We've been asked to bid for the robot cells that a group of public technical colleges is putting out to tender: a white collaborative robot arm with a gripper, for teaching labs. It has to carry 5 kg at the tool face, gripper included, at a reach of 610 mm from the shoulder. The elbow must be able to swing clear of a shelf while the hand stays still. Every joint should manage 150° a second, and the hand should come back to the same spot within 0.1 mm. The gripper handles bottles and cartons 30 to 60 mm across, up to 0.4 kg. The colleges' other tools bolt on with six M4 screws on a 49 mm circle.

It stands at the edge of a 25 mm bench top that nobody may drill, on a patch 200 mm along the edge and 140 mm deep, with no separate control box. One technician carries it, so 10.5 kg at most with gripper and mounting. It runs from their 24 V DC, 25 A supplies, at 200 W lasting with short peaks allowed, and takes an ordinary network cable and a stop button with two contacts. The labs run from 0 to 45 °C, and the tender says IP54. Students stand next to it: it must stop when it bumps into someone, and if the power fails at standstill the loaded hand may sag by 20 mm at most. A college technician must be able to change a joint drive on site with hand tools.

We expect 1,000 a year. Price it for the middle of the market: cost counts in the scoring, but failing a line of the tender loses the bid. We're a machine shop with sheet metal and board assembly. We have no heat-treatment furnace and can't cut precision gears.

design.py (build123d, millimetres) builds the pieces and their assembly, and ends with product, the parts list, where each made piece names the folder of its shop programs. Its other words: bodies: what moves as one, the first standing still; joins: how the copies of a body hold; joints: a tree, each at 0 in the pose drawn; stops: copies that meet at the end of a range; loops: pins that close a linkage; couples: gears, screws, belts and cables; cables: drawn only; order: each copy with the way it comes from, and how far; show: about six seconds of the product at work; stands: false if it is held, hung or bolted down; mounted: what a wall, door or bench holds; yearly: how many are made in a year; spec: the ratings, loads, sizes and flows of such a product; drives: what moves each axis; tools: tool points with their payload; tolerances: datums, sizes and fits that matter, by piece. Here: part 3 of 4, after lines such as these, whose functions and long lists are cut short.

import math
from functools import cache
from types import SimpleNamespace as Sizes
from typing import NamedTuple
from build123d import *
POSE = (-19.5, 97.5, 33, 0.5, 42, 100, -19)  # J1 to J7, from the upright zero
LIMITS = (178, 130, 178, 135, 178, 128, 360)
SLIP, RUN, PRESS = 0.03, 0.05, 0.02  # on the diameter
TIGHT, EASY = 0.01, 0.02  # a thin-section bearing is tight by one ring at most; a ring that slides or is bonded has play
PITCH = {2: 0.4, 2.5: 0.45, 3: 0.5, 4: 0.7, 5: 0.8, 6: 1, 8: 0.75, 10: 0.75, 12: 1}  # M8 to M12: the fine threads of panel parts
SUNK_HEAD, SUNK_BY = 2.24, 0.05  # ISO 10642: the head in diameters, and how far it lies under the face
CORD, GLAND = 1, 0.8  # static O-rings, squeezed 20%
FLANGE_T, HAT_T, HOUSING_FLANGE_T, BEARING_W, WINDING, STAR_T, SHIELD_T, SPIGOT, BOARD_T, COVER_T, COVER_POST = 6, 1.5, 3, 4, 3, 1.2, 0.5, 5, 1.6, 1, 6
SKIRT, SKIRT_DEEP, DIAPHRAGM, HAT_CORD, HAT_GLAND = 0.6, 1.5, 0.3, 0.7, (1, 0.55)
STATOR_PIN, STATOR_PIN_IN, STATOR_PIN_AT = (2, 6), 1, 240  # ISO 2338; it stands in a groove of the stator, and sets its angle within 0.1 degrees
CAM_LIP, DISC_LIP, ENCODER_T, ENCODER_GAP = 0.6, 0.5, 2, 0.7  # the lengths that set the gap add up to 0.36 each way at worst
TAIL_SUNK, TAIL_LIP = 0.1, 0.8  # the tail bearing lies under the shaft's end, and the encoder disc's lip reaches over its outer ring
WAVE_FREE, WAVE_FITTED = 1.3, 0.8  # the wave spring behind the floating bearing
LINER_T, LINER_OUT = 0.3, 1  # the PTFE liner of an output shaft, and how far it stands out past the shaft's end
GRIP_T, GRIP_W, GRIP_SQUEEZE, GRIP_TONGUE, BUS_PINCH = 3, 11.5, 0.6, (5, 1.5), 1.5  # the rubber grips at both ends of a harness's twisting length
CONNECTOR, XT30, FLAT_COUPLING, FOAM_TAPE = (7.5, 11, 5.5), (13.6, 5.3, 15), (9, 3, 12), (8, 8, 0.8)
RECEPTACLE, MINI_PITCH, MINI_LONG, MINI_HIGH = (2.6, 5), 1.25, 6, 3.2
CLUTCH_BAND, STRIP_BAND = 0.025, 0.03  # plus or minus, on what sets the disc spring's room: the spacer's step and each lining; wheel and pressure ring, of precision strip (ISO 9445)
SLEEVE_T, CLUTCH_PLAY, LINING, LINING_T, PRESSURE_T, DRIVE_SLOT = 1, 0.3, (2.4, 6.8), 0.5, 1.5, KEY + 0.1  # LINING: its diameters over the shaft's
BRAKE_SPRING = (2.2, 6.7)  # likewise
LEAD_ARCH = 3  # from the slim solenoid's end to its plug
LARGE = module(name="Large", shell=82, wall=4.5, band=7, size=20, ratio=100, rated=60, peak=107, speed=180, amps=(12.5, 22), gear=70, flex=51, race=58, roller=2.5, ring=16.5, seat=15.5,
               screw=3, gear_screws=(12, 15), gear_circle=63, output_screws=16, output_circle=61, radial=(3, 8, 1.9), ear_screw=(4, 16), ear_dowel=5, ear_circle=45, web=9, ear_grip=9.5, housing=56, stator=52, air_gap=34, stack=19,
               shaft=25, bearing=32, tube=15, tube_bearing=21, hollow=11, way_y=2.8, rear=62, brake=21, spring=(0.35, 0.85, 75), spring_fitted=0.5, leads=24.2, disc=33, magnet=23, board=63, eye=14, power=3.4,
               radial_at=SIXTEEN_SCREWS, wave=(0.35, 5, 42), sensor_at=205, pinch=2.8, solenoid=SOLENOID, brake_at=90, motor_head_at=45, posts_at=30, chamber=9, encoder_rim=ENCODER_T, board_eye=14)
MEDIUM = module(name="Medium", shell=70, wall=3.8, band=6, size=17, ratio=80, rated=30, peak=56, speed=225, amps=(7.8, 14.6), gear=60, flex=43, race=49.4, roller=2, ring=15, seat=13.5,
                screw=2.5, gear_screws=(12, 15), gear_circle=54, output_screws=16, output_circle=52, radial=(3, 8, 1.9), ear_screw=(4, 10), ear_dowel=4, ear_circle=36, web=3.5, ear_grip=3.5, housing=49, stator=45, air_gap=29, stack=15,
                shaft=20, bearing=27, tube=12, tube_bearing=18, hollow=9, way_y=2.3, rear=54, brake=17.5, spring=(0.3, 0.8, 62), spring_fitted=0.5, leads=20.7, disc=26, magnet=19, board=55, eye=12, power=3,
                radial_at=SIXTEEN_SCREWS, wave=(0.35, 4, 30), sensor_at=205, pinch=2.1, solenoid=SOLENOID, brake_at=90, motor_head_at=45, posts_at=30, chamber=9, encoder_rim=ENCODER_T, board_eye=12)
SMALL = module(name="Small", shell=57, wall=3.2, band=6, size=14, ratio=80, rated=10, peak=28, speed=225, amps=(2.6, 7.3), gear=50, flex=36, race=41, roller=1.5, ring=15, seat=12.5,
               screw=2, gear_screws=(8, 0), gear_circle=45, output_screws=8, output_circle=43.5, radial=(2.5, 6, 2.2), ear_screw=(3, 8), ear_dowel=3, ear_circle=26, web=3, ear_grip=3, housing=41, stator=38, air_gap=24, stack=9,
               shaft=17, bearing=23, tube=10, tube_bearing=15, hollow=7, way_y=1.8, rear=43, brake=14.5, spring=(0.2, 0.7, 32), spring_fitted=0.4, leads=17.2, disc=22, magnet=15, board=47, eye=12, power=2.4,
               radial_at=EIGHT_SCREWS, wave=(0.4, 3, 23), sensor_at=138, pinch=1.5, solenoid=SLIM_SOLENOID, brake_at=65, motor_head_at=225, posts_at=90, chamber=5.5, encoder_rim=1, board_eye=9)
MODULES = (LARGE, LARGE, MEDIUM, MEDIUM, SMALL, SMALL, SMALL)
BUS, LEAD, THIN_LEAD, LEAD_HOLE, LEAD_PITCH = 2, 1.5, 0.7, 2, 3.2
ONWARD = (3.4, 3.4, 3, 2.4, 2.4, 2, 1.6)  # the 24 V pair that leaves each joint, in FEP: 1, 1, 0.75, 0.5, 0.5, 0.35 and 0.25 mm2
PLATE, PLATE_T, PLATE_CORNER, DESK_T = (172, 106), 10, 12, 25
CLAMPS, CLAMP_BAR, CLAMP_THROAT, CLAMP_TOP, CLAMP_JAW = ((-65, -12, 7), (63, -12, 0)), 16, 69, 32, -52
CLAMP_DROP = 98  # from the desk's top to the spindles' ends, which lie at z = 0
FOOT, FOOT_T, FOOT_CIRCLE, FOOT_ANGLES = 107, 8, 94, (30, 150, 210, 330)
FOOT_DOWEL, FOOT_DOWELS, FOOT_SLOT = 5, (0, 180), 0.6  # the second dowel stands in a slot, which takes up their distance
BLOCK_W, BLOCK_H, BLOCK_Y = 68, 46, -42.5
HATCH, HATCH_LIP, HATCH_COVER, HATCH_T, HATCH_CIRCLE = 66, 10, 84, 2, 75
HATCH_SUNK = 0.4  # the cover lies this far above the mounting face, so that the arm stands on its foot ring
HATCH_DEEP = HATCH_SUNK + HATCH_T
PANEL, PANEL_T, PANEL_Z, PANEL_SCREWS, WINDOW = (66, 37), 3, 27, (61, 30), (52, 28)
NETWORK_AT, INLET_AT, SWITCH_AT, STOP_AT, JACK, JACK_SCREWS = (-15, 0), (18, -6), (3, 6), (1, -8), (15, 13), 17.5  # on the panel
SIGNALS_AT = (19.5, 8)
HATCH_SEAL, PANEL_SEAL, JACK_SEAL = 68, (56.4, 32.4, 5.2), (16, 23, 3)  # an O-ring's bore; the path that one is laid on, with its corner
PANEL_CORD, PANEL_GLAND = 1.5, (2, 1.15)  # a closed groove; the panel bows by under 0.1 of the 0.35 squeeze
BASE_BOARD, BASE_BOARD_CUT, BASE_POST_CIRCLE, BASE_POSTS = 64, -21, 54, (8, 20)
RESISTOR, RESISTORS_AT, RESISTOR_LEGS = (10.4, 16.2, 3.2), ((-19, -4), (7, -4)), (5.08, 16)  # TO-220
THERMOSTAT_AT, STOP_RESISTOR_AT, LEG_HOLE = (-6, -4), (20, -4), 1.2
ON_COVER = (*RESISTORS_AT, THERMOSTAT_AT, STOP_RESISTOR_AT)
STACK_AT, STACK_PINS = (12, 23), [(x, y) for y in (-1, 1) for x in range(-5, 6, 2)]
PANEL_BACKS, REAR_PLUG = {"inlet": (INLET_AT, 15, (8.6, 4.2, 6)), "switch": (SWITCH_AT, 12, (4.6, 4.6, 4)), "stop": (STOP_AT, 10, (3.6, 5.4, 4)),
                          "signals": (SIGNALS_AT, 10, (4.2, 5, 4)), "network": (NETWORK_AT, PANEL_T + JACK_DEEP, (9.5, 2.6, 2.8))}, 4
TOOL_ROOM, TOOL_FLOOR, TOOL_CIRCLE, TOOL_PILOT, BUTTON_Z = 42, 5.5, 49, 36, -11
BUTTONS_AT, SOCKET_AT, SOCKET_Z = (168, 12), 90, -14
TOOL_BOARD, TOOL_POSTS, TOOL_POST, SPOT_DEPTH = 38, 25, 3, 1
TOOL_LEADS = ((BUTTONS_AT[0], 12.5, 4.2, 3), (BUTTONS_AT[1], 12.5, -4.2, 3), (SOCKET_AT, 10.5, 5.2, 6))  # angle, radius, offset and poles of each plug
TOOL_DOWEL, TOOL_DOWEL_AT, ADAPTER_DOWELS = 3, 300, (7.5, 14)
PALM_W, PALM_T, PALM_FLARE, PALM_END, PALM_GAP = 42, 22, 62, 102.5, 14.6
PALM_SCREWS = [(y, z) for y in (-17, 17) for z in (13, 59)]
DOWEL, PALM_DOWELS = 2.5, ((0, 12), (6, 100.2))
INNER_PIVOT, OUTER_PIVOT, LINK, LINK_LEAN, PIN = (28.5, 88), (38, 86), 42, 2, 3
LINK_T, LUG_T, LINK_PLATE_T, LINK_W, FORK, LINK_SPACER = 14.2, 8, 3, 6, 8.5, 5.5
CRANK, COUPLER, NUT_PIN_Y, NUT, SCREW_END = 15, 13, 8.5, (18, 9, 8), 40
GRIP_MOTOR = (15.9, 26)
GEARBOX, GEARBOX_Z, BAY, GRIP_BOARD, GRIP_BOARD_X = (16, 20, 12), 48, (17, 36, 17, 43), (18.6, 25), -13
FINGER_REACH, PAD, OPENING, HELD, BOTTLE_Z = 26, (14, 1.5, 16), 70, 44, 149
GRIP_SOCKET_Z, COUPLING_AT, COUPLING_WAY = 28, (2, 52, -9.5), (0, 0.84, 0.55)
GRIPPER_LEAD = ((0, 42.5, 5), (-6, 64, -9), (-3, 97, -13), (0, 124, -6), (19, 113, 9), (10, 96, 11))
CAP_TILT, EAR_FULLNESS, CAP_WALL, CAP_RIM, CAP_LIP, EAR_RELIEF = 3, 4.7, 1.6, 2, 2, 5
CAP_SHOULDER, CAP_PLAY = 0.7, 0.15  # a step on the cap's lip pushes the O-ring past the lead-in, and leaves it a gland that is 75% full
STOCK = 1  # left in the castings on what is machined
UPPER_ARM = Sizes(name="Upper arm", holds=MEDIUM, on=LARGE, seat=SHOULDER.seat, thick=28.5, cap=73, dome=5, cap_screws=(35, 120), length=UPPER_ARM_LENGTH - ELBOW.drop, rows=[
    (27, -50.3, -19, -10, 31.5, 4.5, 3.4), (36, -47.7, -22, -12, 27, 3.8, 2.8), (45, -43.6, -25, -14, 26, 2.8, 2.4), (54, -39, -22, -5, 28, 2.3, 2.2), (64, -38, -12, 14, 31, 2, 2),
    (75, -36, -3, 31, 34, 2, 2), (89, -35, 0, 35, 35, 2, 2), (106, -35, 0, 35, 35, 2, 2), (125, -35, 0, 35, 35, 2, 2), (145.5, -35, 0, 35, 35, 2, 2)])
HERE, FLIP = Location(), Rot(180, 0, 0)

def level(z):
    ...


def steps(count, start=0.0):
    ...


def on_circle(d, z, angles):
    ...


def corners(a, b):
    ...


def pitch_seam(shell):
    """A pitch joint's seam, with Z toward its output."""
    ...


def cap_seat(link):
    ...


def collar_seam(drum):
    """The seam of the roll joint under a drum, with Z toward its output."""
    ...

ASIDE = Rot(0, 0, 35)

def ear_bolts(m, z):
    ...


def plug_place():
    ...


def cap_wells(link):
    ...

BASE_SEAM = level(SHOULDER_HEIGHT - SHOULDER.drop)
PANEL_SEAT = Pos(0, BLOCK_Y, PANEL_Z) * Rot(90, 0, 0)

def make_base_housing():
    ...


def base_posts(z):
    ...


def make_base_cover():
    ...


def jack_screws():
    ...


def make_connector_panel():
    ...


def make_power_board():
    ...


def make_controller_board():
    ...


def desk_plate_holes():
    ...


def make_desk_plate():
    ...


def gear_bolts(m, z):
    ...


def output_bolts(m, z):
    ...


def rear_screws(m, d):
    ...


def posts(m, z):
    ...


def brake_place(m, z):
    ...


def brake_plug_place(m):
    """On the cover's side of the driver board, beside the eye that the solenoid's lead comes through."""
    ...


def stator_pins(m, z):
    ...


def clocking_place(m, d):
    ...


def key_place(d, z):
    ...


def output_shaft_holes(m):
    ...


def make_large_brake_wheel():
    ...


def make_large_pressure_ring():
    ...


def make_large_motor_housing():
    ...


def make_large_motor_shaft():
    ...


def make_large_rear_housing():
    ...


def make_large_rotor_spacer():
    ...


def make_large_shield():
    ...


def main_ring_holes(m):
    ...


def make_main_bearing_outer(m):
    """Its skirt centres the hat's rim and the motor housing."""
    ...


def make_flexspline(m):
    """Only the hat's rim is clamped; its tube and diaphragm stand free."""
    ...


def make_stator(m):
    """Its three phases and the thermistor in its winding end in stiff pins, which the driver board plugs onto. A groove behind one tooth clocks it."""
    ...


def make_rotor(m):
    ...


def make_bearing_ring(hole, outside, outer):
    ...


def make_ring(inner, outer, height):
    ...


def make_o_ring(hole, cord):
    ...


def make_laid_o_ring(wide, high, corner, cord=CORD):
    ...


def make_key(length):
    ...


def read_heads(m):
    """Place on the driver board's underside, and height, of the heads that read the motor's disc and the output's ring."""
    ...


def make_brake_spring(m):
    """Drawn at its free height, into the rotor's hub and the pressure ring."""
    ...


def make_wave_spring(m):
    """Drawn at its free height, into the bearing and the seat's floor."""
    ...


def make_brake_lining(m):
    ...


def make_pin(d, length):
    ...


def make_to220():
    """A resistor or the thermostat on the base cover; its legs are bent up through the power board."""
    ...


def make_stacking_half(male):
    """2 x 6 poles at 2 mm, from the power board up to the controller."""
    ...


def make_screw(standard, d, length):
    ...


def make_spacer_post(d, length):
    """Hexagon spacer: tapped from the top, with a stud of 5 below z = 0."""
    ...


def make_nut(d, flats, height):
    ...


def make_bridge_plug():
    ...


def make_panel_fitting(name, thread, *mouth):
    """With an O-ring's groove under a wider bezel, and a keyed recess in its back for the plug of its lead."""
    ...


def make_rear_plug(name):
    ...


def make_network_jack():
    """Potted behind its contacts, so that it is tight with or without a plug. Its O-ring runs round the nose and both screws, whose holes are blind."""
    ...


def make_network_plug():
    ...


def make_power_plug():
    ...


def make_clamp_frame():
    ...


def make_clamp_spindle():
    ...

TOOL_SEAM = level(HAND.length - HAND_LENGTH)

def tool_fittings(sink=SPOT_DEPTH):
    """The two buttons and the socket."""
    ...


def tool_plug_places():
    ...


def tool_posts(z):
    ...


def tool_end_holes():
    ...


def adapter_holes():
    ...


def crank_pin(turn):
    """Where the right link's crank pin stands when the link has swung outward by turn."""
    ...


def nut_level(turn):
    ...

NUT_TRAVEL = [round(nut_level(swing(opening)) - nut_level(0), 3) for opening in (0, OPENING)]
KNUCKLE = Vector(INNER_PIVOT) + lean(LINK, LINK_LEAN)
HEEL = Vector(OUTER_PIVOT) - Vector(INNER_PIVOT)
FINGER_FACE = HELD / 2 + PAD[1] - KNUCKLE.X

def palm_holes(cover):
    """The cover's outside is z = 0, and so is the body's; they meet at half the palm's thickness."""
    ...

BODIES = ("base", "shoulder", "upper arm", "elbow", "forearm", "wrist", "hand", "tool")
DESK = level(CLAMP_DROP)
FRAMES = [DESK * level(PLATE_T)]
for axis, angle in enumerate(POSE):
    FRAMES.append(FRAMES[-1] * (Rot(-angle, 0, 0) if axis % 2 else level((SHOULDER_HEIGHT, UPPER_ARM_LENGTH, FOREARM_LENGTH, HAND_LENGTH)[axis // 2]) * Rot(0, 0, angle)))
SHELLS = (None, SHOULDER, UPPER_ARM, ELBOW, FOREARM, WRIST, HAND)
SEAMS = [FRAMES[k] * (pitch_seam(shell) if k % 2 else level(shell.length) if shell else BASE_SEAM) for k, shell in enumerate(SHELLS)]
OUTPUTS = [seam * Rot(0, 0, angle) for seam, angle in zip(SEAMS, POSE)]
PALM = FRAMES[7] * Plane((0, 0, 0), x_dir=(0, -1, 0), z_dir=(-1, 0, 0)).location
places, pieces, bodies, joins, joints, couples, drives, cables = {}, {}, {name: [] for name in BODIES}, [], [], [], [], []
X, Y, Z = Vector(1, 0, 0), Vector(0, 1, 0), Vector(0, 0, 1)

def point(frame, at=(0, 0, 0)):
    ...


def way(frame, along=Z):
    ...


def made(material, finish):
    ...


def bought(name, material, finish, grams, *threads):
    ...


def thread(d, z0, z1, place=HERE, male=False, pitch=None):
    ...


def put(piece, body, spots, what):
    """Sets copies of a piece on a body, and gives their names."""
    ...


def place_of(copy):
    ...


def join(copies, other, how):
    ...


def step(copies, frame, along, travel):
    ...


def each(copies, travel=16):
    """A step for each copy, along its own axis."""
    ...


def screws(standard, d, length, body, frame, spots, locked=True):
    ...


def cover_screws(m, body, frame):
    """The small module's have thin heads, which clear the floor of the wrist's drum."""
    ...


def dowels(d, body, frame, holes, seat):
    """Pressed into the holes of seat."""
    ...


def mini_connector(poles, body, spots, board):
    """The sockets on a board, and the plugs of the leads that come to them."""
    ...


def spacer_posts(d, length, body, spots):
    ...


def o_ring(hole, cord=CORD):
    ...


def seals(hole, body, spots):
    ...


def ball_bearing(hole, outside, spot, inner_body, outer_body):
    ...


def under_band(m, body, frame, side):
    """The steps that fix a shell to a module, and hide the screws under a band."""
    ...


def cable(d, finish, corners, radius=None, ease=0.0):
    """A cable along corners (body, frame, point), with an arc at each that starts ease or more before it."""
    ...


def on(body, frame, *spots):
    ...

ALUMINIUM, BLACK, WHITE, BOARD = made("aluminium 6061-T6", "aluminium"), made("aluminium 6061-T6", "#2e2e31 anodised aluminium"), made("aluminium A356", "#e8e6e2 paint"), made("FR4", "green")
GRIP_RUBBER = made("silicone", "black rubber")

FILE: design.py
def joint_module(k):
    """The pieces of module k, and the steps that build it aside and set it in its shell."""
    m, f, case, output, name = MODULES[k], SEAMS[k], BODIES[k], BODIES[k + 1], f"J{k + 1}"
    spin, size, at, out = f"{name} rotor", m.name, lambda z: [f * level(z)], OUTPUTS[k]
    steel = lambda inner, outer, height: 0.00785 * math.pi / 4 * (outer**2 - inner**2) * height
    gear = lambda grams, *threads: bought(f"strain wave reducer unit, hat type, size {m.size}, ratio {m.ratio}, with crossed roller bearing", "alloy steel", "steel", grams, *threads)
    motor = lambda finish, grams: bought(f"frameless brushless motor {m.stator} x {m.stack}, 24 V, {m.rated / m.ratio / 0.8:.2f} N m at {m.amps[0]} A, 3000 rpm, with a 10k thermistor", "electrical steel", finish, grams)

    housing = put(f"{size} motor housing", case, [f], ALUMINIUM)
    clock = join(put("Dowel {}x{}".format(*STATOR_PIN), case, [f * spot for spot in clocking_place(m, m.stator - 2 * STATOR_PIN_IN)], {"bought": "ISO2338 {}x{}".format(*STATOR_PIN)}), housing, "press")
    stator = join(put(f"{size} stator", case, [f], motor("copper", steel(m.air_gap, m.stator, m.stack + WINDING))), housing, "glue")
    backing = put(f"{size} seal O-ring", case, at(m.seal_z + 1.8), o_ring(m.track + 1.8, 1.2))
    glide = put(f"{size} running seal", case, at(m.seal_z + 0.9), bought(f"PTFE rotary seal ring {m.track} x {m.track + 2} x 1.8", "PTFE", "white plastic", 0.3))
    retainer = join(put(f"{size} seal retaining ring", case, at(m.seal_z + 0.4), bought(f"push-in retaining ring for a bore of {m.track + 4}", "spring steel", "blackened steel", 0.4)), housing, "press")
    front, rear = (ball_bearing(m.shaft, m.bearing, f * level(z), spin, case) for z in (m.wall_z, m.rear_z - BEARING_W))
    nose, tail = (ball_bearing(m.tube, m.tube_bearing, f * level(z), output, spin) for z in (m.nose - BEARING_W, m.tail + TAIL_SUNK))
    shaft = put(f"{size} motor shaft", spin, [f], made("aluminium 7075-T6", "#6d6a60 anodised aluminium"))
    keys = [join(put(f"Key 2x2x{length}", spin, [f * key_place(d, z)], bought(f"parallel key DIN 6885 A 2 x 2 x {length}", "steel C45", "steel", 0.03 * length)), shaft, "press") for d, z, length in m.keys]
    rotor = put(f"{size} rotor", spin, [f], motor("blackened steel", steel(m.shaft, m.air_gap, m.stack + 1)))
    spacer = join(put(f"{size} rotor spacer", spin, [f], ALUMINIUM), shaft, "glue")
    cone = bought(f"disc spring {m.shaft + BRAKE_SPRING[1]} x {m.shaft + BRAKE_SPRING[0]} x {m.spring[0]}, {m.spring[1]} high, {m.spring[2]} N at {m.spring_fitted}", "spring steel", "blackened steel", 0.24 if m is SMALL else 0.5)
    facing = bought(f"dry friction washer {m.shaft + LINING[1]} x {m.shaft + LINING[0]} x {LINING_T} +-{CLUTCH_BAND} with its adhesive, friction 0.35 to 0.45 on steel", "phenolic friction lining", "#5a4a3a plastic", 0.2)
    spring = put(f"{size} brake spring", spin, at(m.hub_back - m.spring_fitted), {**cone, "flexible": True})
    plate = put(f"{size} pressure ring", spin, at(m.wheel_z + LINING_T), made("stainless steel 304", "steel"))
    wheel = put(f"{size} brake wheel", f"{name} brake wheel", at(m.wheel_z - STAR_T), made("stainless spring steel 301", "steel"))
    linings = [join(put(f"{size} brake lining", spin, at(z), facing), carrier, "glue") for z, carrier in ((m.wheel_z, plate), (m.lining_z, spacer))]
    clutch = [spring, plate, linings[0], wheel, linings[1]]
    back = put(f"{size} rear housing", case, [f], ALUMINIUM)
    wave = put(f"{size} wave spring", case, at(m.wave_z), {**bought(f"wave spring washer for a bearing of {m.bearing}, {m.wave[0]} thick, {m.wave[1]} waves, {WAVE_FREE} high, {m.wave[2]} N at {WAVE_FITTED}", "spring steel", "blackened steel", 0.25), "flexible": True})
    shield = join(put(f"{size} shield", case, at(m.rear_z), made("galvanised steel DX51D", "zinc steel")), back, "glue")
    unit = (put(f"{size} flexspline", case, [f], gear(steel(m.flex - 1, m.gear, HAT_T) + steel(m.flex - 1, m.flex, m.ring)))
            + put(f"{size} crossed roller bearing outer ring", case, [f], gear(steel(m.race, m.gear, m.ring - m.spline), *[thread(h.d, 0, -h.depth, spot) for h in main_ring_holes(m) for spot in h.places]))
            + put(f"{size} circular spline", output, [out], gear(steel(m.flex, m.gear, 2 * m.spline) + steel(m.flex, m.race, m.ring - m.spline - 1),
                                                                 *[thread(m.screw, 0, -2 * m.spline, spot) for spot in output_bolts(m, m.spline)])))
    cam = join(put(f"{size} wave generator", spin, [f], gear(steel(m.tube_bearing, m.flex, 6.2))), shaft, "glue")
    # Its screws hold the flange on the circular spline by friction, also in a stop from full speed.
    flange, holes = put(f"{size} output shaft", output, [out], made("aluminium 7075-T6", "aluminium")), output_shaft_holes(m)
    # A pitch joint's flange has dowels for the ear. On a roll joint, button screws close the unused ear holes and keep the grease in.
    outfit = dowels(m.ear_dowel, output, out, holes.dowels, flange) if k % 2 else screws("ISO7380", m.ear_screw[0], 6, output, out, ear_bolts(m, m.top))
    static = [put(f"{size} hat O-ring", case, at(m.face - HAT_GLAND[1] / 2), o_ring(m.hat_seal - HAT_CORD, HAT_CORD)), put(f"{size} gear O-ring", output, at(m.spline - GLAND / 2), o_ring(m.flex + 1.5))]
    join(nose[0], flange, "press")
    # Aluminium lets go of a pressed outer ring when warm, and of an inner ring when cold. Bonded, the locating bearing holds 2 kN or more against the gear's 107 N of thrust.
    for bonded, seat in ((front[0], shaft), (front[1], housing), (rear[0], shaft), (tail[1], shaft)):
        join(bonded, seat, "glue")
    disc = join(put(f"{size} motor encoder disc", spin, [f], bought(f"magnetic encoder disc {m.shaft} x {m.disc}", "bonded ferrite", "dark grey plastic", 1 if m is SMALL else 3)), shaft, "glue")
    magnet = join(put(f"{size} output encoder ring", output, at(m.magnet_z - ENCODER_T),
                      bought(f"absolute magnetic encoder ring {m.tube - 1} x {m.magnet} on a steel carrier, for a press seat", "steel", "blackened steel", 1.2 if m is SMALL else 2)), flange, "press")
    sleeves = put(f"{size} lead sleeve", case, [f * spot for spot in stator_pins(m, m.board_z + RECEPTACLE[1] + 0.5)], bought(f"PTFE insulating sleeve {LEAD} x {LEAD_HOLE}, the bush of a stator's pin", "PTFE", "white plastic", 0.05))
    top = f * level(m.board_z - BOARD_T) * FLIP
    board = put(f"{size} driver board", case, [f * level(m.board_z) * FLIP], BOARD)
    heads = [join(put(f"Encoder read head {high:.1f}", case, [f * spot], bought(f"magnetic encoder read head, SPI, 3.3 V, {high:.1f} high", "epoxy", "black plastic", 0.025 * high)), board, "solder")[0] for spot, high in read_heads(m)]
    receptacles = put("Pin receptacle", case, [f * spot for spot in stator_pins(m, m.board_z)], bought(f"sprung receptacle for a pin of {LEAD}, 15 A and 30 A peak", "brass", "brass", 0.15))
    join(join(receptacles, board, "solder"), stator, "press")
    brake_socket, brake_plug = mini_connector(2, case, [f * spot for spot in brake_plug_place(m)], board)
    mouths, connector = [top * Pos(x, 0, 0) for x in (m.in_x, m.out_x)], lambda part: bought(f"keyed wire-to-board {part}, 2 poles of 20 A and 2 for CAN", "PA6", "#e8c21a plastic", 1)
    sockets = join(put("Harness socket", case, mouths, connector("socket")), board, "solder")
    plugs = [join([plug], [socket], "press")[0] for plug, socket in zip(put("Harness plug", case, mouths, connector("plug")), sockets)]
    brake = lambda grams, *threads: bought(f"spring-applied pin brake M{m.solenoid.thread}, release solenoid 24 V 2 W, stroke 2.3", "steel", "zinc steel", grams, *threads)
    solenoid = (put(f"{m.solenoid.name} solenoid", case, [f * spot for spot in brake_place(m, m.floor)], brake(m.solenoid.grams[0], thread(m.solenoid.thread, 0, 5.8, male=True)))
                + put(f"{m.solenoid.name} pin", case, [f * spot for spot in brake_place(m, m.floor - 4)], brake(m.solenoid.grams[1])))
    cover = put(f"{size} module cover", case, at(m.cover_z - COVER_T), made("aluminium 5052-H32", "aluminium"))
    pad = join(put("Gap pad", case, [f * Pos(0, -m.bridge, m.cover_z)], bought(f"soft self-adhesive thermal gap pad, {COVER_POST} thick, 6 W/mK", "silicone", "#8fa3b5 plastic", 3.4)), cover, "glue")
    liner = put(f"{size} harness liner", output, [out], bought(f"thin-wall PTFE tube {m.hollow} x {LINER_T}, flared at one end", "PTFE", "white plastic", 0.12 * m.hollow))
    cover_grip = put(f"{size} cover grip", case, [f * Pos(m.grip_x + GRIP_T, 0, m.wire_z) * Rot(0, -90, 0)], GRIP_RUBBER)
    flange_grip = join(put(f"{size} flange grip", output, [out * level(m.top - GRIP_T)], GRIP_RUBBER), flange, "press")

    ahead, behind = lambda copies, travel=20: step(copies, f, Z, travel), lambda copies, travel=60: step(copies, f, -Z, travel)
    upside = lambda spots: [spot * FLIP for spot in spots]
    # Each bearing is bonded or pressed to its shaft aside; the shafts and housings then slide together. The sleeves on the stator's pins set the rear housing's angle before it is screwed.
    aside = [{"group": f"{name} motor shaft", "steps": [{"put": shaft}, ahead(front[0] + front[1], 25), behind(tail[0] + tail[1]), step(keys[1], f, X, 10), behind(rotor), *map(behind, clutch),
                                                        behind(spacer), behind(rear[0] + rear[1])]},
             {"group": f"{name} output shaft", "steps": [{"put": flange}, behind(nose[0] + nose[1], 75), ahead(outfit)]},
             {"group": f"{name} rear housing", "steps": [{"put": back}, ahead(wave), ahead(shield)]},
             {"group": f"{name} driver", "steps": [{"put": board}, ahead(heads + receptacles), behind(sockets + brake_socket)]}]
    build = [{"put": housing}, behind(backing), behind(glide), behind(retainer), *each(clock), behind(stator), behind([f"@{name} motor shaft"], 70), step(keys[0], f, X, 10), ahead(static[0]), ahead(unit, 25),
             behind(screws("ISO4762", m.screw, 8, case, f, upside(gear_bolts(m, m.face - HOUSING_FLANGE_T)))), ahead(cam), behind([f"@{name} rear housing"], 20), behind(sleeves),
             *each(screws("ISO7045", 2, 5, case, f, rear_screws(m, m.housing))), behind(disc), ahead(static[1]), ahead([f"@{name} output shaft"], 80),
             ahead(screws("ISO4762", m.screw, 8, output, out, output_bolts(m, m.top - m.screw - 0.3))), behind(magnet), ahead(liner, 80), ahead(flange_grip), behind(solenoid),
             behind([f"@{name} driver"], 20), behind(spacer_posts(2, COVER_POST, case, [f * spot for spot in upside(posts(m, m.board_z - BOARD_T))])),
             {"put": plugs, "path": [way(f, -5 * X), way(f, -20 * Z)]}, {"put": brake_plug, "path": [way(place_of(brake_plug[0]), -3.5 * X), way(f, -20 * Z)]},
             behind(cover_grip + pad), behind(cover), behind(cover_screws(m, case, f))]

    joints.append({"name": name, "type": "hinge", "on": case, "moves": output, "at": point(FRAMES[k + 1] if k % 2 else f), "axis": way(f), "range": [-LIMITS[k] - POSE[k], LIMITS[k] - POSE[k]]})
    joints.append({"name": spin, "type": "hinge", "on": case, "moves": spin, "at": point(f, (0, 0, m.stack_front)), "axis": way(f)})
    joints.append({"name": f"{name} brake wheel", "type": "hinge", "on": spin, "moves": f"{name} brake wheel", "at": point(f, (0, 0, m.wheel_z - STAR_T / 2)), "axis": way(f), "holds_by": linings[0] + wheel})
    couples.append({"follows": spin, "drive": name, "ratio": m.ratio + 1, "between": [cam[0], unit[2]], "unit": True})  # the flexspline stands, the circular spline turns
    drives.append({"joint": name, "by": stator + rotor, "rated": m.rated, "peak": m.peak, "speed": m.speed, "brake": True})
    return [*aside, {"group": f"{name} module", "steps": build}, ahead([f"@{name} module"], 90), *under_band(m, case, f, -1)]


def next_shell(k):
    """The steps that set shell k on the module before it."""
    shell, body, frame, f = SHELLS[k], BODIES[k], FRAMES[k], OUTPUTS[k - 1]
    m, casting = shell.on, put(shell.name, body, [frame], WHITE)
    if k % 2:
        return [step(casting, f, Z, 20), *under_band(m, body, f, 1)]
    seat, order = frame * cap_seat(shell), [step(casting, f, Z, 20)]
    order.append(step(screws("ISO4762", *m.ear_screw, body, frame * pitch_seam(shell), ear_bolts(m, m.top + m.ear_grip)), f, Z, 30))
    order += harness_coupling(k - 1, casting)
    if shell is UPPER_ARM:
        order += each(join(put("Ear plug", body, [frame * plug_place()], made("aluminium 6061-T6", "#e8e6e2 paint")), casting, "glue"))
    cap = put(f"{BODIES[k - 1].capitalize()} cap", body, [seat], made("ABS", "#2b2b2e plastic"))
    seal = seals(shell.cap - 2 * (CAP_RIM + CORD), body, [seat * level(-(CAP_SHOULDER + CAP_LIP) / 2)])
    order.append({"group": f"J{k} cap", "steps": [{"put": cap}, step(seal, seat, -Z, 10)]})  # the O-ring is stretched onto the lip, with silicone grease
    return [*order, step([f"@J{k} cap"], seat, Z, 10), step(screws("ISO7045", 2, 6, body, seat, cap_wells(shell), locked=False), seat, Z, 10)]  # thread lock would crack the ABS


def coupling_after(k):
    """Size of the coupling at which the harness parts behind joint k, a frame on that joint's output, and x, y, z of its start, in the lane between the screws."""
    m, size = MODULES[k], XT30 if k < 5 else FLAT_COUPLING
    z = m.top + FOAM_TAPE[2] + size[1] / 2
    return (size, OUTPUTS[k], (3 * ONWARD[k] + 0.5, 0, z + m.web + STOCK)) if k < 6 else (size, OUTPUTS[k] * Rot(0, 0, 90), (-size[2] / 2, -14, z))


def harness_coupling(k, ground):
    """The steps that tape its socket down, so that it neither rattles nor chafes."""
    size, frame, start = coupling_after(k)
    kind, name = ("XT30", "XT30 2+2 connector pair, 15 A and CAN") if size is XT30 else ("Flat", "flat keyed wire-to-wire connector pair, 2 poles of 5 A and 2 for CAN")
    spot = [frame * Pos(*start) * Plane.YZ.location]
    halves = [put(f"{kind} {half}", BODIES[k + 1], spot, bought(name, "PA6", "#e8c21a plastic", 1))[0] for half in ("socket", "plug")]
    tape = put("Foam tape", BODIES[k + 1], [frame * Pos(*start) * Pos(5.5, 0, -size[1] / 2 - FOAM_TAPE[2])], bought(f"double-sided acrylic foam tape, {FOAM_TAPE[2]} thick", "foam", "grey plastic", 0.04))
    join(ground + halves[:1], tape, "glue")
    return [step(copies, frame, Z, 20) for copies in (tape, halves)]


def base():
    f, panel, up = FRAMES[0], FRAMES[0] * PANEL_SEAT * level(PANEL_T), lambda copies, travel=30: step(copies, HERE, Z, travel)
    housing, at = put("Base housing", "base", [f], WHITE), lambda spot, z=0: [panel * Pos(*spot, z)]
    fitting = lambda piece, spot, d, name, finish: put(piece, "base", at(spot), bought(name, "brass", finish, 0.6 * d, thread(d, 0, -10, male=True)))
    nuts = lambda d, *spots: put(f"Panel nut M{d}", "base", [at(spot, -PANEL_T - 2)[0] for spot in spots], bought(f"panel nut M{d} x {PITCH[d]}", "brass", "nickel", 0.075 * d, thread(d, 0, 2)))
    inlet = fitting("Power inlet", INLET_AT, 12, "L-coded panel connector M12, 24 V DC, two contacts of 16 A to each pole", "black plastic")
    fittings = inlet + fitting("Power switch", SWITCH_AT, 12, "latching push switch M12 with a blue ring lamp, 24 V", "#3d6cff plastic") + fitting("Stop socket", STOP_AT, 8, "four-pole M8 socket for a two-channel emergency stop", "nickel")
    fittings += fitting("Signal socket", SIGNALS_AT, 8, "sealed eight-pole M8 socket: 24 V, RS485, four inputs or outputs", "nickel")
    jack = put("Network jack", "base", at(NETWORK_AT, -PANEL_T), bought("potted RJ45 panel jack with magnetics, IP67 open or mated", "PBT", "black plastic", 5, *[thread(2, 0, -4, Pos(0, side * JACK_SCREWS / 2)) for side in (1, -1)]))
    plugs = (join(put("Network plug", "base", at(NETWORK_AT), bought("RJ45 plug with boot", "PC", "#26262a plastic", 4)), jack, "press")
             + join(put("Power plug", "base", at(INLET_AT), bought("L-coded plug of the 24 V supply lead, 2 x 16 A", "PA6", "#1c1c1e plastic", 9)), inlet, "press"))
    plugs += join(put("Bridge plug", "base", at(STOP_AT), bought("M8 bridge plug: closes both stop channels where no stop button is fitted", "PA6", "#1c1c1e plastic", 1)), fittings[2:3], "press")
    backs = [put(f"{name.capitalize()} rear plug", "base", at(spot, -deep), bought(f"keyed latching plug of the {name} lead, {'15 A and 30 A peak' if name == 'inlet' else '2 A'}", "PA6", "white plastic", 0.4))[0]
             for name, (spot, deep, _) in PANEL_BACKS.items()]
    for plug, part in zip(backs, fittings + jack):
        join([plug], [part], "press")
    low, high = HATCH_DEEP + BASE_POSTS[0], HATCH_DEEP + sum(BASE_POSTS) + BOARD_T
    flipped, outward = lambda spots: [f * spot * FLIP for spot in spots], lambda copies: step(copies, panel, Z, 30)
    power, controller = put("Power board", "base", [f * level(low)], BOARD), put("Controller board", "base", [f * level(high)], BOARD)
    stack = [put(f"Stacking {half}", "base", [f * Pos(*STACK_AT, low + BOARD_T)], bought(f"board stacking {half}, 2 x 6 poles, 2 mm", "PA6", "black plastic", 0.3)) for half in ("header", "socket")]
    join(join(stack[0], power, "solder"), join(stack[1], controller, "solder"), "press")
    laid = lambda piece, hole, cord, deep, spot: put(piece, "base", at(spot, -PANEL_T - deep / 2), bought(f"O-ring {hole} x {cord}, laid round an opening", "rubber NBR", "black rubber", 0.003 * hole * cord**2))
    bezels = seals(12, "base", at(INLET_AT, GLAND / 2) + at(SWITCH_AT, GLAND / 2)) + seals(8, "base", at(STOP_AT, GLAND / 2) + at(SIGNALS_AT, GLAND / 2))
    on_cover = lambda z, spots=ON_COVER: [Pos(*spot, z) for spot in spots]
    tabbed = lambda piece, name, *spots: join(put(piece, "base", [f * spot for spot in on_cover(HATCH_DEEP, spots)], bought(name, "epoxy", "black plastic", 2)), power, "solder")
    resistors = tabbed("Braking resistor", "thick film resistor TO-220, 4.7 ohm 50 W, pulse rated", *RESISTORS_AT) + tabbed("Stop resistor", "thick film resistor TO-220, 1 ohm 50 W, pulse rated", STOP_RESISTOR_AT)
    thermostat = tabbed("Thermostat", "bimetal thermostat TO-220, opens at 80 C, 48 V 0.5 A", THERMOSTAT_AT)
    plate = put("Desk plate", "base", [DESK], made("aluminium 6061-T6", "#e8e6e2 paint"))
    order = [{"put": plate}, up(dowels(FOOT_DOWEL, "base", DESK, desk_plate_holes()[1], plate)),
             {"group": "controller board", "steps": [{"put": controller}, step(stack[1], f, -Z, 10)]},
             {"group": "controller", "steps": [
                 {"put": put("Base cover", "base", [f * level(HATCH_SUNK)], made("aluminium 5052-H32", "aluminium"))}, up(spacer_posts(2.5, BASE_POSTS[0], "base", flipped(base_posts(low)))),
                 step(screws("ISO10642", 2.5, 6, "base", HERE, flipped(base_posts(HATCH_SUNK + SUNK_BY))), f, -Z, 10), up(resistors + thermostat),
                 step(screws("ISO10642", 2.5, 8, "base", HERE, flipped(on_cover(HATCH_SUNK + SUNK_BY))), f, -Z, 10),
                 up(put("Nut M2.5", "base", [f * spot for spot in on_cover(HATCH_DEEP + RESISTOR[2])], {"bought": "ISO4032 M2.5"})), up(power), up(stack[0]),
                 up(spacer_posts(2.5, BASE_POSTS[1], "base", [f * spot for spot in base_posts(low + BOARD_T)])), up(["@controller board"]),
                 up(screws("ISO7045", 2.5, 6, "base", f, base_posts(high + BOARD_T)))]},
             {"group": "panel", "steps": [
                 {"put": put("Connector panel", "base", [f * PANEL_SEAT], made("aluminium 5052-H32", "#e8e6e2 paint"))}, outward(bezels), outward(fittings), step(nuts(12, INLET_AT, SWITCH_AT) + nuts(8, STOP_AT, SIGNALS_AT), panel, -Z, 20),
                 step(laid("Jack O-ring", 22, CORD, GLAND, NETWORK_AT), panel, -Z, 20), step(jack, panel, -Z, 20), outward(screws("ISO7045", 2, 6, "base", panel, jack_screws())), step(backs, panel, -Z, 10)]},
             {"group": "column", "steps": [
                 {"put": housing}, step(seals(HATCH_SEAL, "base", [f * level(HATCH_DEEP + GLAND / 2)]), f, -Z, 10),
                 step(["@controller"], f, -Z, 50), step(screws("ISO10642", 2.5, 6, "base", HERE, flipped(on_circle(HATCH_CIRCLE, HATCH_SUNK + SUNK_BY, steps(4, 45)))), f, -Z, 10),
                 outward(laid("Panel O-ring", 51, PANEL_CORD, PANEL_GLAND[1], (0, 0))), outward(["@panel"]), outward(screws("ISO7045", 2, 8, "base", panel, corners(*PANEL_SCREWS)))]},
             up(["@column"]), up(screws("ISO4762", 6, 16, "base", f, on_circle(FOOT_CIRCLE, FOOT_T - 1, FOOT_ANGLES)), 150), outward(plugs)]
    pieces[f"Spacer post M2.5x{BASE_POSTS[1]}"] = bought(f"hexagon spacer M2.5 x {BASE_POSTS[1]}, tapped through", "brass", "brass", 1.6, thread(2.5, 0, BASE_POSTS[1]))
    clamp = lambda finish, grams, screw: bought("forged and tempered G-clamp 50 mm, 4 kN, with an M10 spindle, a 32 mm pad and a 17 mm hexagon for a torque wrench", "alloy steel", finish, grams, screw)
    for x, y, turn in CLAMPS:
        spot = [DESK * Pos(x, y, 0) * Rot(0, 0, turn)]
        order.append(step(put("Clamp frame", "base", spot, clamp("#55595c paint", 490, thread(10, CLAMP_JAW - 11, CLAMP_JAW + 11, pitch=1.5)))
                          + put("Clamp spindle", "base", spot, clamp("zinc steel", 93, thread(10, 14 - CLAMP_DROP, -DESK_T - 8, male=True, pitch=1.5))), HERE, -Y, 70))
    return order


def tool_end():
    f, holes = FRAMES[7], tool_end_holes()
    shell = put("Tool end", "tool", [f], made("aluminium 6061-T6", "#a9a7ad anodised aluminium"))
    spots, fittings = [f * spot for spot in tool_fittings()], []
    for spot, colour, finish in zip(spots, ("Blue", "Green"), ("#2fb4f5 plastic", "#35d06a plastic")):
        name = f"push button M10 with a {colour.lower()} ring lamp, 3.3 V"
        fittings.append(step(put(f"{colour} button", "tool", [spot], bought(name, "PC", finish, 2, thread(10, 0, -8, male=True))) + put(f"{colour} button top", "tool", [spot * level(-1.3)], bought(name, "stainless steel 304", "steel", 0.5)), spot, Z, 15))
    socket = put("Tool socket", "tool", spots[2:], bought("six-pin push-pull socket M8: 24 V, RS485, two signals", "brass", "nickel", 3, thread(8, 0, -8, male=True)))
    under, inward = -TOOL_FLOOR - TOOL_POST, lambda copies: step(copies, f, -Z, 30)
    spacers = put("Board spacer", "tool", [f * spot for spot in holes.board.places], bought(f"spacer sleeve 2.2 x 4 x {TOOL_POST}", "brass", "brass", 0.2))
    board = put("Tool board", "tool", [f * level(under) * Rot(0, 0, 90) * FLIP], BOARD)
    pairs = [mini_connector(poles, "tool", [f * spot], board) for spot, (*_, poles) in zip(tool_plug_places(), TOOL_LEADS)]
    inner = [inward(spacers), inward(["@tool board"]), inward(screws("ISO7045", 2, 8, "tool", f, tool_posts(under - BOARD_T))),
             *[{"put": plug, "path": [way(place_of(plug[0]), -3.5 * X), way(f, -25 * Z)]} for _, plug in pairs]]
    return [{"group": "tool board", "steps": [{"put": board}, inward([pair[0][0] for pair in pairs])]}, {"group": "tool end", "steps": [{"put": shell}, *fittings, *each(socket), *inner]},
            *harness_coupling(6, ["Small output shaft-3"]), step(["@tool end"], f, Z, 20), *under_band(SMALL, "tool", f * TOOL_SEAM, 1)]

def gripper():
    f, half, holes = PALM, PALM_T / 2, adapter_holes()
    up, at = lambda copies, travel=25: step(copies, f, Z, travel), lambda spot, z=0.0: f * Pos(*tuple(spot)[:2], z)
    pin = lambda body, spots, length: put(f"Pin 3x{length}", body, [at(spot, -length / 2) for spot in spots], {"bought": f"ISO2338 {PIN}x{length}", "finish": "steel"})
    hinge = lambda name, case, body, spot: joints.append({"name": name, "type": "hinge", "on": case, "moves": body, "at": point(at(spot)), "axis": way(f)})
    body = put("Gripper body", "tool", [f * level(-half)], BLACK)
    # 120 N on the M4 screw take 51 mN m, or 5.3 mN m at the motor; its lead of 3.6 degrees locks itself.
    unit = lambda finish, grams, *threads: bought("DC gear motor 16 x 26, 24 V 10 W, 5.4 mN m, 13000 rpm, 12:1, with encoder and M4 lead screw", "steel", finish, grams, *threads)
    motor = put("Gripper motor", "tool", [at((0, GEARBOX_Z))], unit("zinc steel", 38))
    screw = put("Lead screw", "lead screw", [at((0, GEARBOX_Z))], unit("steel", 4, thread(4, GEARBOX[2] + 0.5, SCREW_END, Rot(-90, 0, 0), True)))
    nut = put("Drive nut", "drive nut", [at((0, nut_level(0)))], made("brass C360", "brass"))
    joints.append({"name": "grip", "type": "slide", "on": "tool", "moves": "drive nut", "at": point(at((0, nut_level(0)))), "axis": way(f, Y), "range": NUT_TRAVEL})
    joints.append({"name": "lead screw", "type": "hinge", "on": "tool", "moves": "lead screw", "at": point(at((0, GEARBOX_Z + 10))), "axis": way(f, Y)})
    couples.append({"follows": "lead screw", "drive": "grip", "ratio": -360 / PITCH[4], "between": screw + nut})
    drives.append({"joint": "grip", "by": motor + screw, "rated": 120, "peak": 180, "speed": 12, "brake": False})
    linkage = [{"put": nut}]
    for side, hand in ((1, "right"), (-1, "left")):
        mirrored, over = lambda spot: Vector(side * Vector(spot).X, Vector(spot).Y), HERE if side > 0 else Rot(0, 180, 0)
        inner_at, outer_at, knuckle, heel, crank, nut_pin = map(mirrored, (INNER_PIVOT, OUTER_PIVOT, KNUCKLE, KNUCKLE + HEEL, crank_pin(0), (NUT_PIN_Y, nut_level(0))))
        plates = lambda piece, body, a, b, what: put(piece, body, [at(a, z) * Rot(0, 0, math.degrees(math.atan2(a.X - b.X, b.Y - a.Y))) for z in (-LINK_T / 2, LINK_T / 2 - LINK_PLATE_T)], what)
        inner = put("Inner link", f"{hand} inner link", [at(inner_at) * over], BLACK)
        outer = plates("Outer link", f"{hand} outer link", outer_at, heel, BLACK)
        spacer = put("Link spacer", f"{hand} outer link", [at(outer_at)], BLACK)
        coupler = plates("Coupler", f"{hand} coupler", nut_pin, crank, BLACK)
        finger = put("Finger", f"{hand} finger", [at(knuckle) * over], BLACK)
        pad = join(put("Finger pad", f"{hand} finger", [at(knuckle) * over * Pos(FINGER_FACE, FINGER_REACH - PAD[2] / 2 - 0.5) * Rot(0, -90, 0)], made("rubber NBR", "black rubber")), finger, "glue")
        inner_pins = join(pin(f"{hand} inner link", [inner_at], PALM_T) + pin(f"{hand} inner link", [knuckle], 14), inner, "press")
        outer_pins = pin(f"{hand} outer link", [outer_at], PALM_T) + pin(f"{hand} outer link", [heel], 14)
        coupler_pins = pin(f"{hand} coupler", [nut_pin, crank], 14)
        for k in range(2):
            join(outer_pins, outer[k:], "press")
            join(coupler_pins, coupler[k:], "press")
        hinge(f"{hand} inner link", "tool", f"{hand} inner link", inner_at)
        hinge(f"{hand} outer link", "tool", f"{hand} outer link", outer_at)
        hinge(f"{hand} knuckle", f"{hand} inner link", f"{hand} finger", knuckle)
        hinge(f"{hand} coupler", "drive nut", f"{hand} coupler", nut_pin)
        loops.append({"between": [f"{hand} finger", f"{hand} outer link"], "at": point(at(heel)), "axis": way(f)})
        loops.append({"between": [f"{hand} coupler", f"{hand} inner link"], "at": point(at(crank)), "axis": way(f)})
        linkage += [step(coupler[:1], f, -Z, 15), up(coupler[1:]), up(coupler_pins[:1]), step(inner, f, X * side, 20), up(coupler_pins[1:]), step(finger, f, Y, 20), up(inner_pins[1:]),
                    step(outer[:1], f, -Z, 15), up(outer[1:]), up(outer_pins[1:]), step(spacer, f, X * side, 15), up(inner_pins[:1] + outer_pins[:1]), step(pad, f, X * -side, 10)]
    side = f * Pos(-PALM_W / 2, GRIP_SOCKET_Z) * Rot(0, -90, 0) * Rot(0, 0, 180)
    socket = put("Gripper socket", "tool", [side], bought("four-pin push-pull socket with a square neck: 24 V, RS485", "brass", "nickel", 3))
    board = put("Gripper board", "tool", [f * Pos(GRIP_BOARD_X - BOARD_T / 2, (BAY[2] + BAY[3]) / 2) * Rot(0, 90, 0)], BOARD)
    flange = FRAMES[7]
    adapter = put("Gripper adapter", "tool", [flange], made("aluminium 6061-T6", "#a9a7ad anodised aluminium"))
    pinned = [{"put": adapter}, step(dowels(TOOL_DOWEL, "tool", flange, holes[2], adapter), flange, -Z, 10), step(dowels(DOWEL, "tool", flange, holes[3], adapter), flange, Z, 10)]
    build = [{"put": body}, up(["@linkage"]), up(board), up(socket), up(dowels(DOWEL, "tool", f * level(-half), palm_holes(False).dowels, body)), up(put("Gripper cover", "tool", [f * level(half) * Rot(0, 180, 0)], BLACK)),
             up(screws("ISO4762", 2.5, 12, "tool", f, [Pos(x, y, half - 3) for x, y in PALM_SCREWS])), step(["@adapter"], flange, -Z, 10),
             step(screws("ISO4762", 3, 8, "tool", flange, [spot * level(-holes[1].counterbore[1]) for spot in holes[1].places]), flange, -Z, 20)]
    plugs = (join(put("Gripper plug", "tool", [side], bought("four-pin push-pull elbow plug", "brass", "nickel", 9)), socket, "press")
             + join(put("Tool plug", "tool", places["Tool socket"][:], bought("six-pin push-pull angled plug", "brass", "nickel", 10)), ["Tool socket-1"], "press"))
    spot = [flange * Plane(COUPLING_AT, z_dir=COUPLING_WAY).location]
    coupling = [put(piece, "tool", spot, bought("in-line coupling of the gripper's lead", material, finish, grams))[0] for piece, material, finish, grams in (("Lead coupling", "brass", "nickel", 5), ("Lead boot", "PVC", "#3a3a38 plastic", 1))]
    bottle = put("Bottle", "bottle", [at((0, BOTTLE_Z))], {**bought("drink bottle 100 ml", "PS", "#dcc3aa plastic", 7), "prop": True})
    joints.append({"name": "bottle", "type": "slide", "on": "tool", "moves": "bottle", "at": point(at((0, BOTTLE_Z))), "axis": way(f, Y), "range": [0, 40], "loose": True})
    return [{"group": "linkage", "steps": [*linkage, step(motor + screw, f, -Y, 25)]}, {"group": "adapter", "steps": pinned}, {"group": "gripper", "steps": build}, step(["@gripper"], flange, Z, 15),
            step(screws("ISO7380", 4, 14, "tool", flange, holes[0].places), flange, Z, 20), *each(plugs), {"put": coupling, "in_place": "threaded"}, step(bottle, f, Y, 40)]


loops = []
order = base()
for axis in range(7):
    order += joint_module(axis) + (next_shell(axis + 1) if axis < 6 else tool_end())
order += gripper()


# ---------------------------------------------------------------- cables
# Where the leads meet the boards, in each board's own coordinates.
POWER_PORTS = {"inlet": (14, -4), "switch": (12, -16), "stop": (-8.5, -16), "arm": (LARGE.in_x - LARGE.bend, 2.5)}
CONTROLLER_PORTS = {"network": (-12, -15), "arm": (-18, -5), "signals": (13, -16)}
GRIP_MOTOR_PORT = -10.5
COIL_RISE, COIL_AT = 12, 0.35  # in a drum's neck: the first bend over the flange, and the coil's place along the run


def arrival(k, side):
    """The last corners of a harness, into the socket of module k: up a drum's neck, or along a barrel."""
    m, y, bend = MODULES[k], side * 2.5, 3 * ONWARD[max(k - 1, 0)] + 0.2
    x, z = 1.5 - m.rear / 2 if k % 2 else m.in_x - bend, m.wire_z
    return on(BODIES[k], SEAMS[k], (x - 25, y + 4 * side, z + 16) if k % 2 else (x, y, z - bend - 4), (x, y, z), (m.in_x, y, z))


def neck_coil(k, side):
    """One turn of spare length: the next module can be drawn out of its drum until its plug is in reach."""
    m = MODULES[k]
    start, end = Vector(0, side * m.way_y, m.top + COIL_RISE), Vector(point(OUTPUTS[k].inverse() * SEAMS[k + 1], arrival(k + 1, side)[0][2]))
    run = Vector(end.X, 0, end.Z - start.Z)
    along = run.normalized() * (m.bend + 0.2)
    across = Vector(along.Z, 0, -along.X) * 2
    turn = [start + run * COIL_AT + corner + Y * (side * 1.4 * n) for n, corner in enumerate((along, along + across, across - along, -along))]
    return on(BODIES[k + 1], OUTPUTS[k], *map(tuple, [start, *turn]))


def harness(k):
    """The 24 V pair and the CAN pair from module k's driver, side by side up the hollow shaft, to the next driver. They wind round each other
    in its liner, between the grips on the cover and in the flange: at the ends of the range that bends them to a radius of 28 (J7's full turn) or more.
    The crimped contacts are latched into their plugs after the wires are threaded through liner and grips."""
    m, f, body = MODULES[k], SEAMS[k], BODIES[k + 1]
    for side, d, finish in ((1, ONWARD[k], "red rubber"), (-1, min(BUS, ONWARD[k]), "blue rubber")):
        y, ((_, _, long), out, (x, lane, z)) = side * m.way_y, coupling_after(k)
        run = on(BODIES[k], f, (m.out_x, y, m.wire_z), (0, y, m.wire_z), (0, y, m.floor)) + on(body, out, (0, y, 0))
        if k == 6:  # a loop in the tool end, for J7's whole turns and to lift the tool end off
            far, lane, high = 12.4 + 1.2 * side, lane - 1.2 * side, m.top + 3 * d + 0.2
            cable(d, finish, run + on(body, out, (0, y, high), (-far, y, high), (-far, lane, z), (x, lane, z)))
            cable(d, finish, on(body, out, (x + long, lane, z), (far, lane, z), (far, y, high), (0, y, high)) + on(body, FRAMES[7], (0, y, -TOOL_FLOOR - TOOL_POST - BOARD_T)))
        elif k % 2:
            cable(d, finish, run + on(body, out, (0, y, z), (x, y, z)))
            cable(d, finish, on(body, out, (x + long, y, z), (m.shell / 2 - 4, y, z)) + arrival(k + 1, side))
        else:
            cable(d, finish, run + neck_coil(k, side) + arrival(k + 1, side))


def base_wiring():
    """Each lead has a loop: those of the panel are plugged on outside its window, and J1's above the column."""
    f, low, high = FRAMES[0], HATCH_DEEP + BASE_POSTS[0] + BOARD_T, HATCH_DEEP + sum(BASE_POSTS) + BOARD_T
    back = {name: (x, BLOCK_Y - PANEL_T + deep + REAR_PLUG, PANEL_Z + z) for name, ((x, z), deep, _) in PANEL_BACKS.items()}
    flat, lead = lambda z, *spots: [(*spot, z) for spot in spots], lambda d, finish, *spots: cable(d, finish, on("base", f, *spots))
    port = {**CONTROLLER_PORTS, **POWER_PORTS, "bus": CONTROLLER_PORTS["arm"]}
    lead(LARGE.power, "red rubber", back["inlet"], (INLET_AT[0], -18, back["inlet"][2]), *flat(low + 11, (INLET_AT[0], 17.2), (-7, 17.2), (-7, port["inlet"][1]), port["inlet"]), (*port["inlet"], low))
    lead(LEAD, "grey rubber", back["switch"], (SWITCH_AT[0], -25.5, back["switch"][2]), *flat(PANEL_Z, (SWITCH_AT[0], -20), (2.5, -6), (port["switch"][0], -6), port["switch"]), (*port["switch"], low))
    lead(LEAD, "yellow rubber", back["stop"], *flat(back["stop"][2], (STOP_AT[0], -6), (port["stop"][0], -6), port["stop"]), (*port["stop"], low))
    lead(LEAD, "blue rubber", back["network"], *flat(PANEL_Z - 0.5, (-19, -2), (-6.5, -2), port["network"]), (*port["network"], high))
    lead(LEAD, "white rubber", back["signals"], (SIGNALS_AT[0], -27, back["signals"][2]), *flat(high + 8, (SIGNALS_AT[0], -20), (24, -3), (port["signals"][0], -3), port["signals"]), (*port["signals"], high + BOARD_T))
    for side, d, finish, start, z0, z in ((1, LARGE.power, "red rubber", port["arm"], low, high + 7), (-1, BUS, "blue rubber", port["bus"], high + BOARD_T, high + 14)):
        loop = flat(z, start, (-13, 23.5 * side), (18, 23.5 * side), (18, 2.5 * side), (port["arm"][0], 2.5 * side))
        cable(d, finish, on("base", f, (*start, z0), *loop) + arrival(0, side)[1:])
    for (x, z), out, d in ((NETWORK_AT, 34, 6), (INLET_AT, 40, 6.5)):
        y, z = BLOCK_Y - PANEL_T - out, PANEL_Z + z
        cable(d, "black rubber", on("base", f, (x, y, z), (x, y - 32, z), (x, y - 40, z - 110)), 30)


def brake_lead(m, y):
    """One core's corners from the solenoid's end, in the frame of its plug."""
    x, end, z = -m.solenoid.plug[0], m.solenoid.long - m.chamber - BOARD_T, 1.4
    bends = [(x, y, z + LEAD_ARCH), (-1.5 - LEAD_ARCH, y, z + LEAD_ARCH), (-1.5, y, z)] if end > 0 else [(x, y, z)]
    return [(x, y, end), *bends, (0, y, z)]


def wiring():
    tool, colours = FRAMES[7], [colour + " rubber" for colour in ("red", "black", "yellow", "blue", "white", "grey")]
    base_wiring()
    for k, (m, seam, case) in enumerate(zip(MODULES, SEAMS, BODIES)):
        harness(k)
        for side, finish in zip((-1, 1), colours):
            cable(THIN_LEAD, finish, on(case, seam * brake_plug_place(m)[0], *brake_lead(m, side * MINI_PITCH / 2)))
    back, z = SMALL.shell / 2 - SPOT_DEPTH - 8, -TOOL_FLOOR - TOOL_POST - BOARD_T - 1.4
    *buttons, (angle, r, offset, _) = TOOL_LEADS
    cable(LEAD, "grey rubber", on("tool", tool * Rot(0, 0, angle), (back, 0, SOCKET_Z + 1), (r, 0, z), (r, offset, z)))
    for angle, r, offset, _ in buttons:
        for core, finish in zip((-1, 0, 1), colours):
            x, y = r + core * MINI_PITCH, core * math.copysign(1, offset)
            cable(THIN_LEAD, finish, on("tool", tool * Rot(0, 0, angle), (back, y, z), (x, y, z), (x, offset, z)))
    y, pads = (BAY[2] + BAY[3]) / 2 + GRIP_MOTOR_PORT, list(zip((1, -1, 3, -3, 5, -5), colours))
    for z, finish in pads:
        cable(0.6, finish, on("tool", PALM, (-3, GEARBOX_Z - GRIP_MOTOR[1], z), (-3, y, z), (GRIP_BOARD_X + BOARD_T / 2, y, z)))
    for z, finish in pads[:4]:
        cable(0.8, finish, on("tool", PALM, (4.5 - PALM_W / 2, GRIP_SOCKET_Z, z), (GRIP_BOARD_X - BOARD_T / 2, GRIP_SOCKET_Z, z)))
    coupling = places["Lead coupling"][0]
    cable(2.6, "#4a4a48 rubber", on("tool", places["Gripper plug"][0], (0, 15, 21.5)) + on("tool", tool, *GRIPPER_LEAD) + on("tool", coupling, (0, 0, 35), (0, 0, 31), (0, 0, 0), (0, 0, -8.5)), 9, 3.5)


wiring()


# ---------------------------------------------------------------- sizes that are held closer than their process holds them by itself
def held(*features, levels=(), turn=12):
    """Each feature: a frame on its axis, the level along it, the diameter, the band. levels: radius and z on the faces that set the encoders' gaps."""
    spot = lambda frame, r, z: point(frame * Rot(0, 0, 10), (r, 0, z))
    return {"general": "ISO 2768-mK", "features": [{"at": spot(frame, d / 2, z), "size": band, "ra": 0.8} for frame, z, d, band in features] + [{"at": spot(Rot(0, 0, turn), *face), "place": 0.025} for face in levels]}


def held_apart(datum, face, band):
    """Two flat faces of a clutch's piece, each by a radius and z."""
    spot = lambda r, z: point(HERE, (0, r, z))
    return {"general": "ISO 2768-mK", "datums": [spot(*datum)], "features": [{"at": spot(*face), "place": band}]}


tolerances = {"Base housing": held((BASE_SEAM, -11, LARGE.gear, "H7")), "Tool end": held((TOOL_SEAM, 2, SMALL.gear, "H7"))}
for k, shell in enumerate(SHELLS[1:], 1):
    module_seam, flange_seam = (pitch_seam(shell), collar_seam(shell)) if k % 2 else (level(shell.length), pitch_seam(shell))
    tolerances[shell.name] = held((module_seam, -11, shell.holds.gear, "H7"), (flange_seam, 2, shell.on.gear, "H7"))
for m in (LARGE, MEDIUM, SMALL):
    tolerances[f"{m.name} motor housing"] = held((HERE, m.wall_z + 2, m.bearing + SLIP, "JS6"), (HERE, m.stack_back, m.stator + SLIP, "H7"), (HERE, m.face - 1, m.pilot - EASY, "js6"),
                                                 levels=[(m.bearing / 2 - 0.5, m.seal_z), (m.bearing / 2 + 4, m.face), (m.housing / 2 - 0.6, m.rear_z - SPIGOT)])
    tolerances[f"{m.name} rear housing"] = held((HERE, m.rear_z - 2, m.bearing + EASY, "JS6"), (HERE, m.rear_z - 2, m.stator - 0.01, "h7"),
                                                levels=[(m.stator / 2 + 1, m.rear_z - SPIGOT), (m.rear / 2 - 2, m.board_z)], turn=m.posts_at - 15)
    tolerances[f"{m.name} motor shaft"] = held(*[(ASIDE, z, m.shaft - EASY, "js6") for z in (m.wall_z + 2, m.rear_z - 2)], (HERE, m.tail + 2, m.tube_bearing + SLIP, "JS6"), (ASIDE, m.tip - 3, m.tube_bearing, "js6"),
                                               levels=[(m.shaft / 2 + 0.5, m.wall_z), (m.shaft / 2 - 0.5, m.tail)])
    tolerances[f"{m.name} output shaft"] = held((HERE, m.screw_z, m.gear - SLIP, "h7"), (HERE, m.nose - 2, m.tube + TIGHT, "h6"), (HERE, m.tail + 2, m.tube - EASY, "js6"), (HERE, m.magnet_z - 1, m.tube - 1 + PRESS, "js6"),
                                                levels=[(m.flex / 2 + 3, m.spline), (m.tube / 2 - 0.35, m.magnet_z)])
    rubbed = m.shaft / 2 + sum(LINING) / 4
    tolerances[f"{m.name} rotor spacer"] = held_apart((m.shaft / 2 + SLEEVE_T - 0.3, m.hub_back), (rubbed, m.lining_z), CLUTCH_BAND)
    for piece, thick in (("brake wheel", STAR_T), ("pressure ring", PRESSURE_T)):
        tolerances[f"{m.name} {piece}"] = held_apart((rubbed, 0), (rubbed, thick), STRIP_BAND)


def copies(piece, shape):
    return [place * shape for place in places[piece]]


if __name__ == "__main__":
    assembly = Compound(children=[
        *copies("Base housing", make_base_housing()),  # Base housing
        *copies("Power inlet", make_panel_fitting("inlet", 12, 2, 8, 8)),  # Power inlet
        *copies("Power switch", make_panel_fitting("switch", 12, 2, 9, 0.3)),  # Power switch
        *copies("Stop socket", make_panel_fitting("stop", 8, 3, 5.5, 6)),  # Stop socket
        *copies("Signal socket", make_panel_fitting("signals", 8, 3, 5.5, 6)),  # Signal socket
        *copies("Network jack", make_network_jack()),  # Network jack
        *copies("Network plug", make_network_plug()),  # Network plug
        *copies("Power plug", make_power_plug()),  # Power plug
        *copies("Bridge plug", make_bridge_plug()),  # Bridge plug
        *copies("Inlet rear plug", make_rear_plug("inlet")),  # Inlet rear plug
        *copies("Switch rear plug", make_rear_plug("switch")),  # Switch rear plug
        *copies("Stop rear plug", make_rear_plug("stop")),  # Stop rear plug
        *copies("Signals rear plug", make_rear_plug("signals")),  # Signals rear plug
        *copies("Network rear plug", make_rear_plug("network")),  # Network rear plug
        *copies("Power board", make_power_board()),  # Power board
        *copies("Controller board", make_controller_board()),  # Controller board
        *copies("Stacking header", make_stacking_half(True)),  # Stacking header
        *copies("Stacking socket", make_stacking_half(False)),  # Stacking socket
        *copies("O-ring 12x1", make_o_ring(12, CORD)),  # O-ring 12x1
        *copies("O-ring 8x1", make_o_ring(8, CORD)),  # O-ring 8x1
        *copies("Braking resistor", make_to220()),  # Braking resistor
        *copies("Stop resistor", make_to220()),  # Stop resistor
        *copies("Thermostat", make_to220()),  # Thermostat
        *copies("Desk plate", make_desk_plate()),  # Desk plate
        *copies("Dowel 5x8", make_pin(5, 8)),  # Dowel 5x8
        *copies("Base cover", make_base_cover()),  # Base cover
        *copies("Spacer post M2.5x8", make_spacer_post(2.5, 8)),  # Spacer post M2.5x8
        *copies("Countersunk screw M2.5x6, thread lock", make_screw("ISO10642", 2.5, 6)),  # Countersunk screw M2.5x6, thread lock
        *copies("Countersunk screw M2.5x8, thread lock", make_screw("ISO10642", 2.5, 8)),  # Countersunk screw M2.5x8, thread lock
        *copies("Nut M2.5", make_nut(2.5, 5, 2)),  # Nut M2.5
        *copies("Spacer post M2.5x20", make_nut(2.5, 4, BASE_POSTS[1])),  # Spacer post M2.5x20
        *copies("Pan screw M2.5x6, thread lock", make_screw("ISO7045", 2.5, 6)),  # Pan screw M2.5x6, thread lock
        *copies("Connector panel", make_connector_panel()),  # Connector panel
        *copies("Panel nut M12", make_nut(12, 14, 2)),  # Panel nut M12
        *copies("Panel nut M8", make_nut(8, 10, 2)),  # Panel nut M8
        *copies("Jack O-ring", make_laid_o_ring(*JACK_SEAL)),  # Jack O-ring
        *copies("Pan screw M2x5, thread lock", make_screw("ISO7045", 2, 5)),  # Pan screw M2x5, thread lock
        *copies("Pan screw M2x6, thread lock", make_screw("ISO7045", 2, 6)),  # Pan screw M2x6, thread lock
        *copies("O-ring 68x1", make_o_ring(68, CORD)),  # O-ring 68x1
        *copies("Panel O-ring", make_laid_o_ring(*PANEL_SEAL, PANEL_CORD)),  # Panel O-ring
        *copies("Cap screw M6x16, thread lock", make_screw("ISO4762", 6, 16)),  # Cap screw M6x16, thread lock
        *copies("Clamp frame", make_clamp_frame()),  # Clamp frame
        *copies("Clamp spindle", make_clamp_spindle()),  # Clamp spindle
        *copies("Large motor housing", make_large_motor_housing()),  # Large motor housing
        *copies("Dowel 2x6", make_pin(*STATOR_PIN)),  # Dowel 2x6
        *copies("Large stator", make_stator(LARGE)),  # Large stator
        *copies("Large seal O-ring", make_o_ring(LARGE.track + 1.8, 1.2)),  # Large seal O-ring
        *copies("Large running seal", make_ring(LARGE.track, LARGE.track + 2, 1.8)),  # Large running seal
        *copies("Large seal retaining ring", make_ring(LARGE.track + 0.8, LARGE.track + 4.1, 0.5)),  # Large seal retaining ring
        *copies("Bearing 6705 inner ring", make_bearing_ring(25, 32, False)),  # Bearing 6705 inner ring
        *copies("Bearing 6705 outer ring", make_bearing_ring(25, 32, True)),  # Bearing 6705 outer ring
        *copies("Bearing 6702 inner ring", make_bearing_ring(15, 21, False)),  # Bearing 6702 inner ring
        *copies("Bearing 6702 outer ring", make_bearing_ring(15, 21, True)),  # Bearing 6702 outer ring
        *copies("Large motor shaft", make_large_motor_shaft()),  # Large motor shaft
        *copies("Key 2x2x6", make_key(6)),  # Key 2x2x6
        *copies("Key 2x2x12", make_key(12)),  # Key 2x2x12
        *copies("Large rotor", make_rotor(LARGE)),  # Large rotor
        *copies("Large rotor spacer", make_large_rotor_spacer()),  # Large rotor spacer
        *copies("Large brake wheel", make_large_brake_wheel()),  # Large brake wheel
        *copies("Large brake spring", make_brake_spring(LARGE)),  # Large brake spring
        *copies("Large pressure ring", make_large_pressure_ring()),  # Large pressure ring
        *copies("Large brake lining", make_brake_lining(LARGE)),  # Large brake lining
        *copies("Large rear housing", make_large_rear_housing()),  # Large rear housing
        *copies("Large wave spring", make_wave_spring(LARGE)),  # Large wave spring
        *copies("Large shield", make_large_shield()),  # Large shield
        *copies("Large flexspline", make_flexspline(LARGE)),  # Large flexspline
        *copies("Large crossed roller bearing outer ring", make_main_bearing_outer(LARGE)),  # Large crossed roller bearing outer ring
